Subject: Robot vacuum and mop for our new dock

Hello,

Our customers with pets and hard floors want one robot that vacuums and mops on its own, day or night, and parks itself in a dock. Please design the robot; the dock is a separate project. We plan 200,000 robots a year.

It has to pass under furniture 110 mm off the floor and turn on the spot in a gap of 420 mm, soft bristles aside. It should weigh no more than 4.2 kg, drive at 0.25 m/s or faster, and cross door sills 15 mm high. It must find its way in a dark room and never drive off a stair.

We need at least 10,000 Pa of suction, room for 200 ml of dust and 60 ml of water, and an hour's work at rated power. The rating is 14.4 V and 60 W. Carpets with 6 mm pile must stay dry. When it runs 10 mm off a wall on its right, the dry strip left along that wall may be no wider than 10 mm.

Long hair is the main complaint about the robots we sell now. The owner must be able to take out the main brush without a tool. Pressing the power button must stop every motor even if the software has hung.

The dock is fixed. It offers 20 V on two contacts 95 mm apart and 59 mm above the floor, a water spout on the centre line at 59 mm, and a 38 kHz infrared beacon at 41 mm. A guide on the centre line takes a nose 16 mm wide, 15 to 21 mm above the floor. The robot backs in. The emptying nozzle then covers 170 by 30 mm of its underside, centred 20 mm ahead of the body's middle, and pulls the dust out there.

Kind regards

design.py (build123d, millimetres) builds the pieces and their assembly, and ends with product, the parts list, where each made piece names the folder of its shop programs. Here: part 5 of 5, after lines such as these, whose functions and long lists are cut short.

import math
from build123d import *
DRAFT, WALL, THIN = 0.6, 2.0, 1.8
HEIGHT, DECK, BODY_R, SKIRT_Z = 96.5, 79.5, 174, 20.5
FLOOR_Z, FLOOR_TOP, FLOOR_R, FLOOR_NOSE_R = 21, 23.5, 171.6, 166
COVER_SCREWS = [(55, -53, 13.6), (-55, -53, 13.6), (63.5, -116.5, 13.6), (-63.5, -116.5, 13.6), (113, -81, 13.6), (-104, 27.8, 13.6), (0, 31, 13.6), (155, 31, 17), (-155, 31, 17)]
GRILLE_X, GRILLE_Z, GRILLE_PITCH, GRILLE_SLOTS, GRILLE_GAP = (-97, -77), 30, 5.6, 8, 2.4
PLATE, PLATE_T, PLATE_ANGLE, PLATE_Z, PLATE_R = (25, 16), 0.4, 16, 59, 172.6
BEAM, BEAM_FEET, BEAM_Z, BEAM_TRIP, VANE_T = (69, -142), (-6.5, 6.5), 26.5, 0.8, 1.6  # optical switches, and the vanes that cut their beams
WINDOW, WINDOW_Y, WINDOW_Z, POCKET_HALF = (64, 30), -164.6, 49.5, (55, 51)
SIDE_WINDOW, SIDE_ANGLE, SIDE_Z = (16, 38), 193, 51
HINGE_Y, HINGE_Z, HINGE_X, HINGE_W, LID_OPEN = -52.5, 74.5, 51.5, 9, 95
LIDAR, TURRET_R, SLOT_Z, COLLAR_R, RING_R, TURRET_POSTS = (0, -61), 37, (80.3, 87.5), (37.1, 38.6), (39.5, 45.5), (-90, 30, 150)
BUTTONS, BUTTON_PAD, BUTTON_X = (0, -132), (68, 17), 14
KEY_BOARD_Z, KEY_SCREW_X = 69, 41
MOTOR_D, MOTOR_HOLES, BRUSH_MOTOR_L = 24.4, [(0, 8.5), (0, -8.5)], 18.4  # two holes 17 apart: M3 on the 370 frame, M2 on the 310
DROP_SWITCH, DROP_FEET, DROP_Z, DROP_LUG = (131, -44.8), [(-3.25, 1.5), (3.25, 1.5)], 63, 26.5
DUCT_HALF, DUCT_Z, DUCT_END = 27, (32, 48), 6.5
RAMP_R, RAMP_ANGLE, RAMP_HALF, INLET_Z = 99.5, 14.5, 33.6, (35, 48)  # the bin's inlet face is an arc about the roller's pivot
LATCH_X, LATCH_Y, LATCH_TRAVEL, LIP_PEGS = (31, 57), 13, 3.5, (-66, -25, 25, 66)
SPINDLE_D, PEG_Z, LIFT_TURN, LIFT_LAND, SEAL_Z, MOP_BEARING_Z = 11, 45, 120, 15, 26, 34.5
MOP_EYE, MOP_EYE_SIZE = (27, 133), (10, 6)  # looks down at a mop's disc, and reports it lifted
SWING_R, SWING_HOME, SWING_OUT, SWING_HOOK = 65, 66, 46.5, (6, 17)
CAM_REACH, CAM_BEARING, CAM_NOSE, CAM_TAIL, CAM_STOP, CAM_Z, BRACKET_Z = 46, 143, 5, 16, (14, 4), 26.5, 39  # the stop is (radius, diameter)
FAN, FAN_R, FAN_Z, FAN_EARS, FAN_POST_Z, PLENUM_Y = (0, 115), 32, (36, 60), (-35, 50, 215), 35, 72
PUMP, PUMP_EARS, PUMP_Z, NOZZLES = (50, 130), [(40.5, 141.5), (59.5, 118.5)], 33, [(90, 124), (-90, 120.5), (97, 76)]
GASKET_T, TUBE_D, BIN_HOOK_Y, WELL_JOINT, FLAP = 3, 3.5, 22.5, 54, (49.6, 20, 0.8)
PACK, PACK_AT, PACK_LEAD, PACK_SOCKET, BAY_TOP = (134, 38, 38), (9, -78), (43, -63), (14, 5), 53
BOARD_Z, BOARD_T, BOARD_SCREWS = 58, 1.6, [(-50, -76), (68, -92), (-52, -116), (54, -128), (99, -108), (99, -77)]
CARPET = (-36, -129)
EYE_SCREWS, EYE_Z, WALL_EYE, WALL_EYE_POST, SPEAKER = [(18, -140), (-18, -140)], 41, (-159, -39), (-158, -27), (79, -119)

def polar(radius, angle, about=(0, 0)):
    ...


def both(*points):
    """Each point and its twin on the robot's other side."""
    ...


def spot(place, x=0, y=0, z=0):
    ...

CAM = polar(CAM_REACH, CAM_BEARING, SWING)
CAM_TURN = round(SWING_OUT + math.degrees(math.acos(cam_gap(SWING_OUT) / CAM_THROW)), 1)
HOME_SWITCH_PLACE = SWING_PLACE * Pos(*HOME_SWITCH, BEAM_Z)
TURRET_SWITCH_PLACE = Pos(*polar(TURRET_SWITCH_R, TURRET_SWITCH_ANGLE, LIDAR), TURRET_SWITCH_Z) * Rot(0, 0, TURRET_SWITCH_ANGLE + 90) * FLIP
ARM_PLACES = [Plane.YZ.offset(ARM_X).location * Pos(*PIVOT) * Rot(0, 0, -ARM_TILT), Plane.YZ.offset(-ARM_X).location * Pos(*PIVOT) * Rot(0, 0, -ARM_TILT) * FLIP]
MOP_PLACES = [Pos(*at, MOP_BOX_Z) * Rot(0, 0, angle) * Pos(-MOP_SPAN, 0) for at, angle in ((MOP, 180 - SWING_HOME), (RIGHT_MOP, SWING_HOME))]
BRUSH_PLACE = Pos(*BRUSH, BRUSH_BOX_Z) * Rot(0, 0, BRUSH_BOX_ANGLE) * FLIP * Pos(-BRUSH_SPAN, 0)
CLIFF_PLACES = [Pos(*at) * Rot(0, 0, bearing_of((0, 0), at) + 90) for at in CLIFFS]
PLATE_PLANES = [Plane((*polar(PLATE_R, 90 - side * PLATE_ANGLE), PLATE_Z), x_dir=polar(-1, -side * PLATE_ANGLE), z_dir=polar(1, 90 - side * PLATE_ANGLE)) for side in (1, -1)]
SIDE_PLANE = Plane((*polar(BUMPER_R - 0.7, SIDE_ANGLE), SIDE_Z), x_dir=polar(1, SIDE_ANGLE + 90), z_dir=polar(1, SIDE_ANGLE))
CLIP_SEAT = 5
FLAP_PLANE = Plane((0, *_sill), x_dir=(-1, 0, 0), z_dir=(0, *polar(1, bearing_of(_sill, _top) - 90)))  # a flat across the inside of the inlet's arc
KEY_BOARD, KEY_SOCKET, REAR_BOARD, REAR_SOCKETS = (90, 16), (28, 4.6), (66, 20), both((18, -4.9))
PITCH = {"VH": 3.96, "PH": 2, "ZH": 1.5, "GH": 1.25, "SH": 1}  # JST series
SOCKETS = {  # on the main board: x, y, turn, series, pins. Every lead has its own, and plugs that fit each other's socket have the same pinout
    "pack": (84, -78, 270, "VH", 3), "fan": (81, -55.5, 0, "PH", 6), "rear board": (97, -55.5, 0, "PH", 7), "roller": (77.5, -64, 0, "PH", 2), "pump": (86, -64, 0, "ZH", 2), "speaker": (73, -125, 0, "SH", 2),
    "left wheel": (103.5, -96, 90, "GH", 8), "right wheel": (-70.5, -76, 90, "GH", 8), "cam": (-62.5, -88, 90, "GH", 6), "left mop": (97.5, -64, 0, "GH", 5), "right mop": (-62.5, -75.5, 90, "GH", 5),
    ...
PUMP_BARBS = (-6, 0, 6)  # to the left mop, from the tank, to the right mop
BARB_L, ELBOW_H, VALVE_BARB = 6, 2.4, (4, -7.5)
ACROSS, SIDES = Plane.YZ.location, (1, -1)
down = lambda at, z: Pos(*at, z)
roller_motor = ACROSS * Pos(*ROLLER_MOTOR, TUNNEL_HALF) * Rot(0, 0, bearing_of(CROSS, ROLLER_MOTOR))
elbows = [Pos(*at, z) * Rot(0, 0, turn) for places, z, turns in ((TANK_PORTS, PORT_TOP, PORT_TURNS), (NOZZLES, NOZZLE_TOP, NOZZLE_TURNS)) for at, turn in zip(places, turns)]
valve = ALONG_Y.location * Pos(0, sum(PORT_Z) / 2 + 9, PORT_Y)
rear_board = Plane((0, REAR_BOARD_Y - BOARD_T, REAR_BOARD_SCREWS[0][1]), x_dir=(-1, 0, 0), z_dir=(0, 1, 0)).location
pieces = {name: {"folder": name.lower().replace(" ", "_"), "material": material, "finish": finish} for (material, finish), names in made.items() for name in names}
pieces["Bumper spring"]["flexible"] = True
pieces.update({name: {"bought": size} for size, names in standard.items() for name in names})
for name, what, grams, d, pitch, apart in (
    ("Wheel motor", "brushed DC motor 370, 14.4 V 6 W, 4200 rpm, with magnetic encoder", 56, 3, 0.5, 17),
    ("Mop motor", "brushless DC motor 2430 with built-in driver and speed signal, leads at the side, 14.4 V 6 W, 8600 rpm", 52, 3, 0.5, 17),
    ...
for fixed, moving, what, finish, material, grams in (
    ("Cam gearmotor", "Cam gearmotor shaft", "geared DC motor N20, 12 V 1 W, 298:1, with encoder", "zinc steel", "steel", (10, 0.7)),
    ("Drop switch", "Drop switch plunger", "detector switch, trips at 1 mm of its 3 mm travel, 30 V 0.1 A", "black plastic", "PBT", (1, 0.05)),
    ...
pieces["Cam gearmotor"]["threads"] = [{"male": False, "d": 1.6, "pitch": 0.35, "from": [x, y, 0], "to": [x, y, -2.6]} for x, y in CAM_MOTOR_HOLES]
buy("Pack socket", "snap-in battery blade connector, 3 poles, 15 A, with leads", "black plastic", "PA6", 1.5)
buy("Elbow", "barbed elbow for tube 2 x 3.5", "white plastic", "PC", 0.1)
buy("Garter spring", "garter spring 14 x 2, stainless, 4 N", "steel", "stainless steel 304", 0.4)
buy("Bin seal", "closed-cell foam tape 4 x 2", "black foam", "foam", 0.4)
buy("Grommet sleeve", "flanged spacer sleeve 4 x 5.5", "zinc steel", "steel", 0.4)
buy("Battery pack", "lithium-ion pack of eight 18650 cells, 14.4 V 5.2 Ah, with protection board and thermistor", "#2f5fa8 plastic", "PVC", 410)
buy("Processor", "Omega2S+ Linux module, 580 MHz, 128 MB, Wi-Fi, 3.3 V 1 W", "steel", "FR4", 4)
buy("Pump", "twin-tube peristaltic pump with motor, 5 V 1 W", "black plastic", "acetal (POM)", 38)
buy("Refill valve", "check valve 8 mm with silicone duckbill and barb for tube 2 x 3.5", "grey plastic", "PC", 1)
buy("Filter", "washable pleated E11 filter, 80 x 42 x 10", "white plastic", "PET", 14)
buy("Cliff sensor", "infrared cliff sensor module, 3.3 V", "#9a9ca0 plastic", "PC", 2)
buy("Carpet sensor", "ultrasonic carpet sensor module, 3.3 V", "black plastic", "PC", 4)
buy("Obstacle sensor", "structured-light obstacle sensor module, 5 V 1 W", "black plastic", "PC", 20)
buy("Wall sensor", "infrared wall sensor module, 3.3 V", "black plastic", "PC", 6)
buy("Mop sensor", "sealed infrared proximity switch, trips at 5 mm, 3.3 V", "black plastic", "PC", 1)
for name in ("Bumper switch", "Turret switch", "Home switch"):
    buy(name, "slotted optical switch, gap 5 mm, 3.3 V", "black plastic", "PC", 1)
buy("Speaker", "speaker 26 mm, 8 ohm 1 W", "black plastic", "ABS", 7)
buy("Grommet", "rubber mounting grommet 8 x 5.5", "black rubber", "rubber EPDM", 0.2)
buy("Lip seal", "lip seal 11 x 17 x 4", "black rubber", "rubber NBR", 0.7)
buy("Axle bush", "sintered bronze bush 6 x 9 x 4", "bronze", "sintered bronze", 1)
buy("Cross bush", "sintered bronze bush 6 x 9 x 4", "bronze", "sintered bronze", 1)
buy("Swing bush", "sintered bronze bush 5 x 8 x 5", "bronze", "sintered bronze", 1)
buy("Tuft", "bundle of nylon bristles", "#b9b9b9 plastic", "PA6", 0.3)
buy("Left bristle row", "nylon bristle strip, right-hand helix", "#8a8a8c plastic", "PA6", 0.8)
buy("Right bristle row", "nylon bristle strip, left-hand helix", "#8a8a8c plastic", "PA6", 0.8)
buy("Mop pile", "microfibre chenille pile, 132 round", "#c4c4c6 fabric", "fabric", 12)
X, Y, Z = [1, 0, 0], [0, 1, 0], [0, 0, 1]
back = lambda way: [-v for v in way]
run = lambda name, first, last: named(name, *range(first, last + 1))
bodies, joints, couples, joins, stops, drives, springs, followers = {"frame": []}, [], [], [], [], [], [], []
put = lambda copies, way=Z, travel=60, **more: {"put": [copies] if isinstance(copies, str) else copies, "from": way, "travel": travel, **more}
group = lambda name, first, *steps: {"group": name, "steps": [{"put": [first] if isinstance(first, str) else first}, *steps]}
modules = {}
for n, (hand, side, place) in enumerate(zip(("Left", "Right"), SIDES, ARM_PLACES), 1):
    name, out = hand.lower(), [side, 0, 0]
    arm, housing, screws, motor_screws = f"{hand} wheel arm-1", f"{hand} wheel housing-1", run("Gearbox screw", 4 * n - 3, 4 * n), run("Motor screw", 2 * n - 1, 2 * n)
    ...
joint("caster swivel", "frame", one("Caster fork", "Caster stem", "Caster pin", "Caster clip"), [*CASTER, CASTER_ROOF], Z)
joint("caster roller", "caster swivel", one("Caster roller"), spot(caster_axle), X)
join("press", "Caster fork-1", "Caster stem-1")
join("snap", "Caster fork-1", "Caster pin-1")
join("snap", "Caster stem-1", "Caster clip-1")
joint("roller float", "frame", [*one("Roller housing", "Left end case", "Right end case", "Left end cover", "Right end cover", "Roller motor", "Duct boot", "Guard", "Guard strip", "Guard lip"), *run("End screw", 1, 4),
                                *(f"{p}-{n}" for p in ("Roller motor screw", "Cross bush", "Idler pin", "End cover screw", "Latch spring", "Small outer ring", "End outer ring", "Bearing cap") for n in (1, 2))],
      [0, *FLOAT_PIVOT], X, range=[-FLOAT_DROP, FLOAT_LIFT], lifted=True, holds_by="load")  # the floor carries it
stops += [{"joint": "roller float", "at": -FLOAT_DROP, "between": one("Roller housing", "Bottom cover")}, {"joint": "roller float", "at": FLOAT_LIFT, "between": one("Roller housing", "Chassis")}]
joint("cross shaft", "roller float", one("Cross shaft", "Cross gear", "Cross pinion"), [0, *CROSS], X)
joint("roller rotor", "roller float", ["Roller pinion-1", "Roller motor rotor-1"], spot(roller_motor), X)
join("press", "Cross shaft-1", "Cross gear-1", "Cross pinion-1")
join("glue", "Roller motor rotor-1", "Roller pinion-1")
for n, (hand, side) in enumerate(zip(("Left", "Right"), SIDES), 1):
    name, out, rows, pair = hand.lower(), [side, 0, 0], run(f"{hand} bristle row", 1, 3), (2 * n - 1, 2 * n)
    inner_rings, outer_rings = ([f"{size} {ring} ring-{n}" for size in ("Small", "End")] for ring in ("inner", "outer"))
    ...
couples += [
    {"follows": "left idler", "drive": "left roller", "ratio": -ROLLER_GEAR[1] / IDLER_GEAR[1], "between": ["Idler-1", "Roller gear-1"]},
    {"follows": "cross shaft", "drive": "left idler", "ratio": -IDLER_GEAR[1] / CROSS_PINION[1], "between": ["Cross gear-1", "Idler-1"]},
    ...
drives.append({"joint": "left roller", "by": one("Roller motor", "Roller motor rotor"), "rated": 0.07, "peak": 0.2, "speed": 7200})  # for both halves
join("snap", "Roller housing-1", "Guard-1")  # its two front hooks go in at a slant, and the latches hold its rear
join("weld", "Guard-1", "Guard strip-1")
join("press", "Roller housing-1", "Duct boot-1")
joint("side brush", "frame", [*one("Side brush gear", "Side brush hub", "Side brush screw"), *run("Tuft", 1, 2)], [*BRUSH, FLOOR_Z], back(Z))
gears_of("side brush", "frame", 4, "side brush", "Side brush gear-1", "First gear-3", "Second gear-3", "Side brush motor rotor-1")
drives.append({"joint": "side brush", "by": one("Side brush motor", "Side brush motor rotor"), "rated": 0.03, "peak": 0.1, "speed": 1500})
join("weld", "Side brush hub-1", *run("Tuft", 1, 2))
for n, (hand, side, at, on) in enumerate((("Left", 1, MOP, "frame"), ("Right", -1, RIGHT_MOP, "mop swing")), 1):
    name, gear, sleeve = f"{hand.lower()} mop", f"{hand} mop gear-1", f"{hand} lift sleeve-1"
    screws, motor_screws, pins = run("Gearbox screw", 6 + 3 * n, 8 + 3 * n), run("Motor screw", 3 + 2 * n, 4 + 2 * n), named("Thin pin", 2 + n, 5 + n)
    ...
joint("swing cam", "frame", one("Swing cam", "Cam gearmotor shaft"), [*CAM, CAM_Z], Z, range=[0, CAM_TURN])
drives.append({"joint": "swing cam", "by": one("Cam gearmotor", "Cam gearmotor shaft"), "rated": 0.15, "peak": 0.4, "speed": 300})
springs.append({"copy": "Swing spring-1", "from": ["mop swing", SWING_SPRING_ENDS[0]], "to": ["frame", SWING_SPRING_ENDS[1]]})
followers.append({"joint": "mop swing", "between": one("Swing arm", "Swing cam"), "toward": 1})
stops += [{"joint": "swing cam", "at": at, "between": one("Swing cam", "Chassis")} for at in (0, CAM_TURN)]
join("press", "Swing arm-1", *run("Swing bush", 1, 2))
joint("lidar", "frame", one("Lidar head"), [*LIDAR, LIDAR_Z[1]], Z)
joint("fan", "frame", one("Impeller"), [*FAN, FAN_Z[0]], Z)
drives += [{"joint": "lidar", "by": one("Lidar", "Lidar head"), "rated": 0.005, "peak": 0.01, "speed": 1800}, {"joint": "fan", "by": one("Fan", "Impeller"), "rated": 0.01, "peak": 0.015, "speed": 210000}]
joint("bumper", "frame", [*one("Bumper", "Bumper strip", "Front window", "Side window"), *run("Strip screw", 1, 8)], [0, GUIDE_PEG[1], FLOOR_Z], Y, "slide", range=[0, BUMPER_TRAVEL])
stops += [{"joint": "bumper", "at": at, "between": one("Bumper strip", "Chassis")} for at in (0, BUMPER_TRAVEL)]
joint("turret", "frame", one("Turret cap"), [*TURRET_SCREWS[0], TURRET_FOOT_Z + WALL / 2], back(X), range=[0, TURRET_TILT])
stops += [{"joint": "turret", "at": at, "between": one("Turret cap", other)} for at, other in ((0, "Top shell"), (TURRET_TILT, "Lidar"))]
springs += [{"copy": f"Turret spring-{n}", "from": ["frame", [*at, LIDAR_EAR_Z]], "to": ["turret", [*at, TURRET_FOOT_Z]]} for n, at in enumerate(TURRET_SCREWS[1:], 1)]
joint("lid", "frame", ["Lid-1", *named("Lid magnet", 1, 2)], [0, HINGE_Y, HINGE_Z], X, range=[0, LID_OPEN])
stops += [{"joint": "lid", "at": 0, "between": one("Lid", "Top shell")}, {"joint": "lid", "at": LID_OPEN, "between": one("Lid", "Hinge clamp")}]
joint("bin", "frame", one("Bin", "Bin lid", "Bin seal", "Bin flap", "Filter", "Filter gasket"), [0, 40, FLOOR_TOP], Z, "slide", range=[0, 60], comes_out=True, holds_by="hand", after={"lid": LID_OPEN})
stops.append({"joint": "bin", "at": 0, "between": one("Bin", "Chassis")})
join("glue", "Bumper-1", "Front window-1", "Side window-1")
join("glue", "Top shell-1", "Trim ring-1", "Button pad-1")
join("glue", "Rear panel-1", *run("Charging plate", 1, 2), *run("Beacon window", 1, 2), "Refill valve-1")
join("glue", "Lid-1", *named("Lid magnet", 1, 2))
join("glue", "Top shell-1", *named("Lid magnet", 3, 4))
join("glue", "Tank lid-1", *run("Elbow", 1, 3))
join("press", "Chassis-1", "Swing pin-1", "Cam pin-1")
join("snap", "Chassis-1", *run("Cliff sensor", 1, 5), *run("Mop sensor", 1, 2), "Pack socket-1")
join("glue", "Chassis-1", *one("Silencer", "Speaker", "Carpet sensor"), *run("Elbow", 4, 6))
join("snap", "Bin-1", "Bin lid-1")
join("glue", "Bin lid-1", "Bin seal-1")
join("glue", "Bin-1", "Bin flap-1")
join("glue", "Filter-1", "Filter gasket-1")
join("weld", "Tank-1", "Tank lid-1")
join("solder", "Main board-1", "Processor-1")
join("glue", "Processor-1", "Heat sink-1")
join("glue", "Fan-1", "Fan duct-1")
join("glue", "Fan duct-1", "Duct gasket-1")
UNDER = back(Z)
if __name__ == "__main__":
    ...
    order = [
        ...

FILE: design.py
        group("bumper", "Bumper-1", put("Front window-1", Y, 10), put("Side window-1", list(SIDE_PLANE.z_dir), 10)), put("@bumper", back(Y), 190), put("Bumper strip-1", UNDER, 25), put(run("Strip screw", 1, 8), UNDER, 10),
        put("Battery pack-1", UNDER, 45), put("Bottom cover-1", UNDER, 30), put(run("Cover screw", 1, len(COVER_SCREWS)), UNDER, 15),
        # The roller halves and their caps go into the closed robot by hand, as the owner changes them
        *modules["left roller"], *modules["right roller"], put("Guard-1", UNDER, 20),
        *({"put": [f"Latch-{n}"], "path": [[-side * LATCH_TRAVEL, 0, 0], [0, 0, -10]]} for n, side in enumerate(SIDES, 1)),
        put(run("Latch spring", 1, 2), UNDER, 10), put("Guard lip-1", UNDER, 10), put("Guard strip-1", UNDER, 10),
        group("side brush", "Side brush hub-1", put(run("Tuft", 1, 2), Z, 15)), put("@side brush", UNDER, 15), put("Side brush screw-1", UNDER, 12),
        *modules["left mop pad"], *modules["right mop pad"],
    ]

    # ------------------------------------------------------------ cables and water tubes
    cables = []

    RED_CORE, BLACK_CORE, TUBE, LUG_GAP = ["red plastic"], ["black plastic"], ["clear"], 2.4

    def cable(width, start, end, way, on="frame", cores=RED_CORE + BLACK_CORE):
        """start and end: a socket's pins or a terminal's place, and the straight run out of it (a plug, a barb); way: the points between."""
        d, pins, runs = width / len(cores), [[Vector(p) for p in places] for *places, _ in (start, end)], [Vector(start[-1]), Vector(end[-1])]
        first, last = ((places[0] + places[-1]) / 2 + out for places, out in zip(pins, runs))
        points = [first, *map(Vector, way), last]
        headings = [h.normalized() for h in (runs[0], *((b - a).normalized() + (c - b).normalized() for a, b, c in zip(points, points[1:], points[2:])), -runs[1])]
        across, beside = [], pins[0][-1] - pins[0][0]
        for h in headings:
            beside = beside - h * beside.dot(h)
            across.append(beside := beside.normalized() if beside.length > 0.1 else beside)
        for k, finish in enumerate(cores):
            shift = k - (len(cores) - 1) / 2
            tip = pins[1][k] if len(pins[1]) > 1 else pins[1][0] + across[-1] * shift * (d + LUG_GAP)
            places = [pins[0][k], pins[0][k] + runs[0], *(p + u * shift * d for p, u in zip(points[1:-1], across[1:])), tip + runs[1], tip]
            through = [["frame", [round(v, 2) for v in p], [round(v, 3) for v in h]] for p, h in zip(places, (headings[0], *headings, headings[-1]))]
            through[-1][0] = through[-2][0] = on
            cables.append({"d": d, "finish": finish, "through": through})

    def socket(name, plus=1, minus=2):
        x, y, turn, series, count = SOCKETS[name]
        return *((*polar((pin - (count + 1) / 2) * PITCH[series], turn, (x, y)), BOARD_Z + BOARD_T + 2) for pin in (plus, minus)), Vector(Z) * 5

    def terminal(place, point, direction, run=2):
        return spot(place, *point), (Vector(spot(place, *direction)) - Vector(spot(place))) * run

    pack_plug = (*((x + 5, y, z + 2.5) for x, y, z in socket("pack", 3, 1)[:2]), Vector(X) * -16)
    pack_blades = (*((PACK_LEAD[0] + a * PITCH["VH"], PACK_LEAD[1], BAY_TOP - WALL + CLIP_SEAT) for a in (-1, 1)), Z)
    rear_socket = lambda k, *along: (*(spot(rear_board, REAR_SOCKETS[k][0] + a * PITCH["PH"], REAR_SOCKETS[k][1] - 2, BOARD_T + 2.4) for a in along), Vector(Z) * -4)
    key_socket = (*((BUTTONS[0] + KEY_SOCKET[0] + a * PITCH["GH"], BUTTONS[1] + KEY_SOCKET[1] + 1, KEY_BOARD_Z + BOARD_T + 2) for a in (2, 1)), Vector(Y) * 4)
    pump_barb = lambda k: terminal(Pos(*PUMP), (11.5, PUMP_BARBS[k], PUMP_Z + 8), X, BARB_L - 1)
    elbow_barb = lambda k: terminal(elbows[k], (ELBOW_H + 1, 0, ELBOW_H), X, BARB_L - 1)
    cliff_lead = lambda k, x: terminal(CLIFF_PLACES[k], (x, 0, FLOOR_TOP), Z)
    beam_lead = lambda place: terminal(place, (3.3, 3.2, 4), Y)
    plate_lug = lambda k: terminal(PLATE_PLANES[k].location, (0, -PLATE[1] / 2 - 0.7, -5), UNDER)

    # Rails. The pack (14.4 V, 6.2 A rated, 9.9 A with every driver at its limit) comes through its protection board, a JST VH plug and a fuse, both of 10 A, to two switches on the main board.
    #   Motors' rail, 14.4 V, 9.8 A: the power key opens its switch through a flip-flop, without the controller, which can only close it again once the key is let go. It also feeds the 5 V 1.2 A step-down converter, so the key stops the lidar and the pump too.
    #   System rail, 14.4 V, fuse 2 A: on by the power key or the dock, held and let go by the controller. It feeds the 3.3 V 0.8 A step-down converter.
    #   Charging: the dock gives 20 V to the plates; the rear board's 2 A fuse and a diode lead it to a BQ24650 (1.5 A, 16.6 V), which reads the pack's thermistor itself.
    # Drivers. A DRV8870 bridge for each wheel (limit 1.2 A, over two contacts each way), the roller (1.5 A), the side brush and the cam (0.33 A); the controller reads each shunt and stops a jammed motor. Encoders run on 3.3 V in their motor's cable.
    #   The fan (3.1 A, fuse 4 A) and the mops (fuses 1 A) have their own drivers, take a PWM line and give their speed. The controller throttles the fan to keep the whole within 60 W. A MOSFET switches the pump (5 V), a PAM8302 drives the speaker. There are no brakes.
    # Inputs. Controller, 3.3 V: five cliff sensors, carpet and wall sensor, two bumper and two drop switches, turret and home switch, two mop sensors, two beacon receivers, two keys.
    #   Navigation module: lidar and obstacle sensor (5 V, serial). Each cable's comment names what it reaches; the three that reach the top shell have a loop, so that they are plugged in with the shell held 100 above.
    cable(4, pack_plug, pack_blades, [(50, -68, 68)])  # the pack's socket
    cable(1.6, socket("buttons"), key_socket, [(42, -82, 72), (70, -81, 72), (37, -102, 72)])  # button board
    cable(1.6, socket("lidar"), terminal(Pos(*LIDAR, 68), (-12, 41, 0), back(X)), [(-40, -75, 71), (-45, -38, 63), (-58, -3, 62)])  # lidar
    cable(1.2, socket("turret"), beam_lead(TURRET_SWITCH_PLACE), [(40, -75, 69), (43, -34, 61), (28, 6, 63)])  # turret switch
    cable(1.6, socket("obstacle"), terminal(Location(), (8, -151, WINDOW_Z + 12), Z), [(46, -127, 66), (19, -131, 65)])  # obstacle sensor
    cable(2, socket("left wheel", 2, 3), terminal(ARM_PLACES[0], (-5, 0, -35.8), UNDER), [(111, -85, 73), (106, -74, 56), (83, -65, 47)], "left suspension")  # left wheel motor and encoder
    cable(2, socket("right wheel", 2, 3), terminal(ARM_PLACES[1], (-5, 0, -35.8), UNDER), [(-75, -65, 73), (-82, -55, 48)], "right suspension")  # right wheel motor and encoder
    cable(2.4, socket("roller"), terminal(roller_motor, (0, 0, -38), UNDER), [(68, -38, 71), (34, -17, 60)], "roller float")  # roller motor
    cable(1.6, socket("side brush"), terminal(BRUSH_PLACE, (0, 0, -BRUSH_MOTOR_L), UNDER), [(-70, -114, 73)])  # side brush motor
    cable(TUBE_D, elbow_barb(0), terminal(valve, (-VALVE_BARB[0] - 1, 0, VALVE_BARB[1]), back(X), BARB_L - 1), [(93, 124, 68), (52, 142, 72)], cores=TUBE)  # refill valve to tank
    cable(TUBE_D, elbow_barb(1), pump_barb(1), [(96, 110, 64)], cores=TUBE)  # tank to pump
    cable(TUBE_D, pump_barb(0), elbow_barb(3), [(76, 124, 39)], cores=TUBE)  # pump to the left mop
    cable(TUBE_D, pump_barb(2), elbow_barb(4), [(78, 135, 47), (80, 132, 60), (71, 127, 68), (44, 117, 60), (18, 146, 61), (-20, 143, 68), (-43, 116, 57)], cores=TUBE)  # pump to the right mop
    cable(TUBE_D, elbow_barb(2), elbow_barb(5), [(102, 100, 72), (93, 104, 52)], cores=TUBE)  # vent, and overflow onto the left mop
    cable(2, socket("left mop"), terminal(MOP_PLACES[0] * Rot(0, 0, 195), (MOTOR_D / 2, 0, -6), X), [(104, -25, 70), (103, 17, 62), (102, 31, 55)])  # left mop motor
    cable(2, socket("right mop"), terminal(MOP_PLACES[1] * Rot(0, 0, 147), (MOTOR_D / 2, 0, -6), X), [(-82, -41, 71), (-81, -3, 71), (-101, 20, 60)], "mop swing")  # right mop motor
    cable(3, socket("fan", 2, 3), terminal(Pos(*FAN) * Rot(0, 0, -10), (19, 0, 33), X), [(82, -53, 73), (94, -42, 72), (102, -23, 72), (104, 10, 70), (102, 32, 58), (98, 64, 49), (84, 76, 43), (59, 70, 34), (34, 104, 33)])  # fan
    cable(2.2, socket("rear board", 2, 3), rear_socket(1, -2, -1), [(77, -38, 71), (92, -3, 73), (103, 32, 63), (97, 73, 55), (77, 110, 47), (38, 115, 32), (18, 128, 27)])  # rear board: charging current, beacon and rear cliff sensor
    cable(1.2, (*(spot(rear_board, x, -7, -2) for x in (-7.25, -6)), Vector(Y) * -5), cliff_lead(4, 6), [(1, 139, 29.5)])  # rear cliff sensor, from the rear board
    cable(1.6, socket("cam"), terminal(Pos(*CAM) * Rot(0, 0, SWING_HOME + SWING_OUT), (-6, 0, BRACKET_Z + 22), back(X)), [(-76, -49, 68), (-76, -6, 66), (-101, 23, 63), (-106, 40, 54)])  # cam motor and encoder
    cable(1.6, socket("pump"), terminal(Pos(*PUMP) * Rot(0, 0, -30), (10, 0, PUMP_Z + 24), X), [(88, -41, 69), (95, -16, 74), (102, 22, 68), (101, 64, 63), (89, 104, 61)])  # pump motor
    cable(1.2, rear_socket(0, -0.5), plate_lug(0), [(13, 160, 27), (35, 148, 31)], cores=RED_CORE)  # left charging plate
    cable(1.2, rear_socket(0, 0.5), plate_lug(1), [(-33, 153, 25)], cores=BLACK_CORE)  # right charging plate
    cable(1.2, socket("left drop", 3, 2), terminal(Pos(*DROP_SWITCH, DROP_Z), (-6.4, 0, 2.5), back(X)), [(105, -56, 73)])  # left drop switch
    cable(1.2, socket("right drop", 3, 2), terminal(Pos(*both(DROP_SWITCH)[1], DROP_Z), (6.4, 0, 2.5), X), [(-100, -58, 70)])  # right drop switch
    cable(1.2, socket("speaker"), terminal(Pos(*SPEAKER, FLOOR_TOP), (0, 0, 7), Z), [(91, -124, 71)])  # speaker
    cable(1.2, socket("front left cliff"), cliff_lead(0, 0), [(40, -151, 69)])  # front left cliff sensor
    cable(1.2, socket("front right cliff"), cliff_lead(1, 0), [(-57, -136, 68)])  # front right cliff sensor
    cable(1.2, socket("left cliff"), cliff_lead(2, -7.5), [(125, -96, 52)])  # left cliff sensor
    cable(1.2, socket("right cliff"), cliff_lead(3, 7.5), [(-92, -90, 70), (-127, -80, 49)])  # right cliff sensor
    cable(1.2, socket("left bumper"), beam_lead(down(BEAM, BEAM_Z)), [(71, -132, 74)])  # left bumper switch
    cable(1.2, socket("right bumper"), beam_lead(down(both(BEAM)[1], BEAM_Z)), [(-63, -121, 70)])  # right bumper switch
    cable(1.2, socket("carpet"), terminal(Pos(*CARPET, FLOOR_TOP), (0, 0, 2), Z), [(-11, -113, 73), (-6, -112, 54)])  # carpet sensor
    cable(1.2, socket("wall"), terminal(Pos(*WALL_EYE, SIDE_Z), (0, -6.5, 12), back(Y)), [(-93, -93, 71), (-130, -76, 66)])  # wall sensor
    cable(1.2, socket("left mop sensor"), terminal(Pos(*MOP_EYE, FLOOR_Z), (0, 0, CLIP_SEAT), Z), [(100, -65, 71), (103, -34, 67), (104, -2, 63), (98, 15, 66), (104, 33, 71), (96, 74, 63), (82, 113, 51), (45, 118, 50)])  # left mop sensor
    cable(1.2, socket("right mop sensor"), terminal(Pos(*both(MOP_EYE)[1], FLOOR_Z), (0, 0, CLIP_SEAT), Z), [(-34, -40, 62), (3, -16, 56), (42, 1, 70), (85, 5, 71), (102, 29, 71), (75, 43, 50), (51, 77, 42), (12, 89, 31), (-25, 105, 26)])  # right mop sensor
    cable(1.2, socket("home"), terminal(HOME_SWITCH_PLACE, (3.3, -3.2, 4), back(Y)), [(-37, -61, 69), (-31, -41, 60), (7, -19, 57), (42, 5, 64), (84, 8, 68), (102, 29, 73), (84, 37, 56), (68, 50, 37), (40, 81, 29), (-4, 80, 25)])  # home switch

    FLAP_OPEN, flap_root = 70, INLET_Z[1] - INLET_Z[0]
    product = {
        "name": "Robot vacuum and mop with lidar",
        "yearly": 200000,
        "pieces": pieces, "bodies": bodies, "joins": joins, "joints": joints, "stops": stops, "couples": couples, "drives": drives, "springs": springs, "followers": followers, "cables": cables, "order": order,
        "limbs": [{"name": "bin flap", "of": "Bin flap-1", "box": [[-FLAP[0], 0, -1], [FLAP[0], flap_root, 2]], "at": spot(FLAP_PLANE.location, 0, flap_root, FLAP[2] / 2), "axis": X, "range": [0, FLAP_OPEN]}],
        "bends": [[spring, "Bumper-1"] for spring in run("Bumper spring", 1, 2)],
        "rolls": {"along": back(Y), "wheels": [["left wheel", "Tyre-1"], ["right wheel", "Tyre-2"], ["caster roller", "Caster roller-1"]]},
        "show": [
            {"move": {"roll": 150, "lidar": 720, "fan": 1440, "side brush": -720, "left roller": 1080, "left mop spin": 720, "right mop spin": -720}, "seconds": 2, "steady": True},
            {"move": {"roll": 300, "swing cam": CAM_TURN, "lidar": 1440, "fan": 2880, "side brush": -1440, "left roller": 2160, "left mop spin": 1440, "right mop spin": -1440}, "seconds": 2, "steady": True},
            {"move": {"swing cam": 0, "left mop spin": 1440 - LIFT_TURN, "right mop spin": LIFT_TURN - 1440, "left mop lift": LIFT_TURN, "right mop lift": -LIFT_TURN, "roller float": 2, "bumper": 2, "lidar": 1800}, "seconds": 1},
            {"move": {"roll": 240, "roller float": 0, "bumper": 0, "lid": LID_OPEN}, "seconds": 1.5},
        ],
        "spec": {"size": [None, None, HEIGHT], "grams": 3700, "volts": 14.4, "watts": 60,
                 "flows": [{"of": "air", "in": [0, 0, sum(DUCT_Z) / 2], "out": [sum(GRILLE_X) / 2, 149.6, GRILLE_Z + 4 * GRILLE_PITCH + GRILLE_GAP / 2], "open": {"bin flap": FLAP_OPEN}}]},
    }
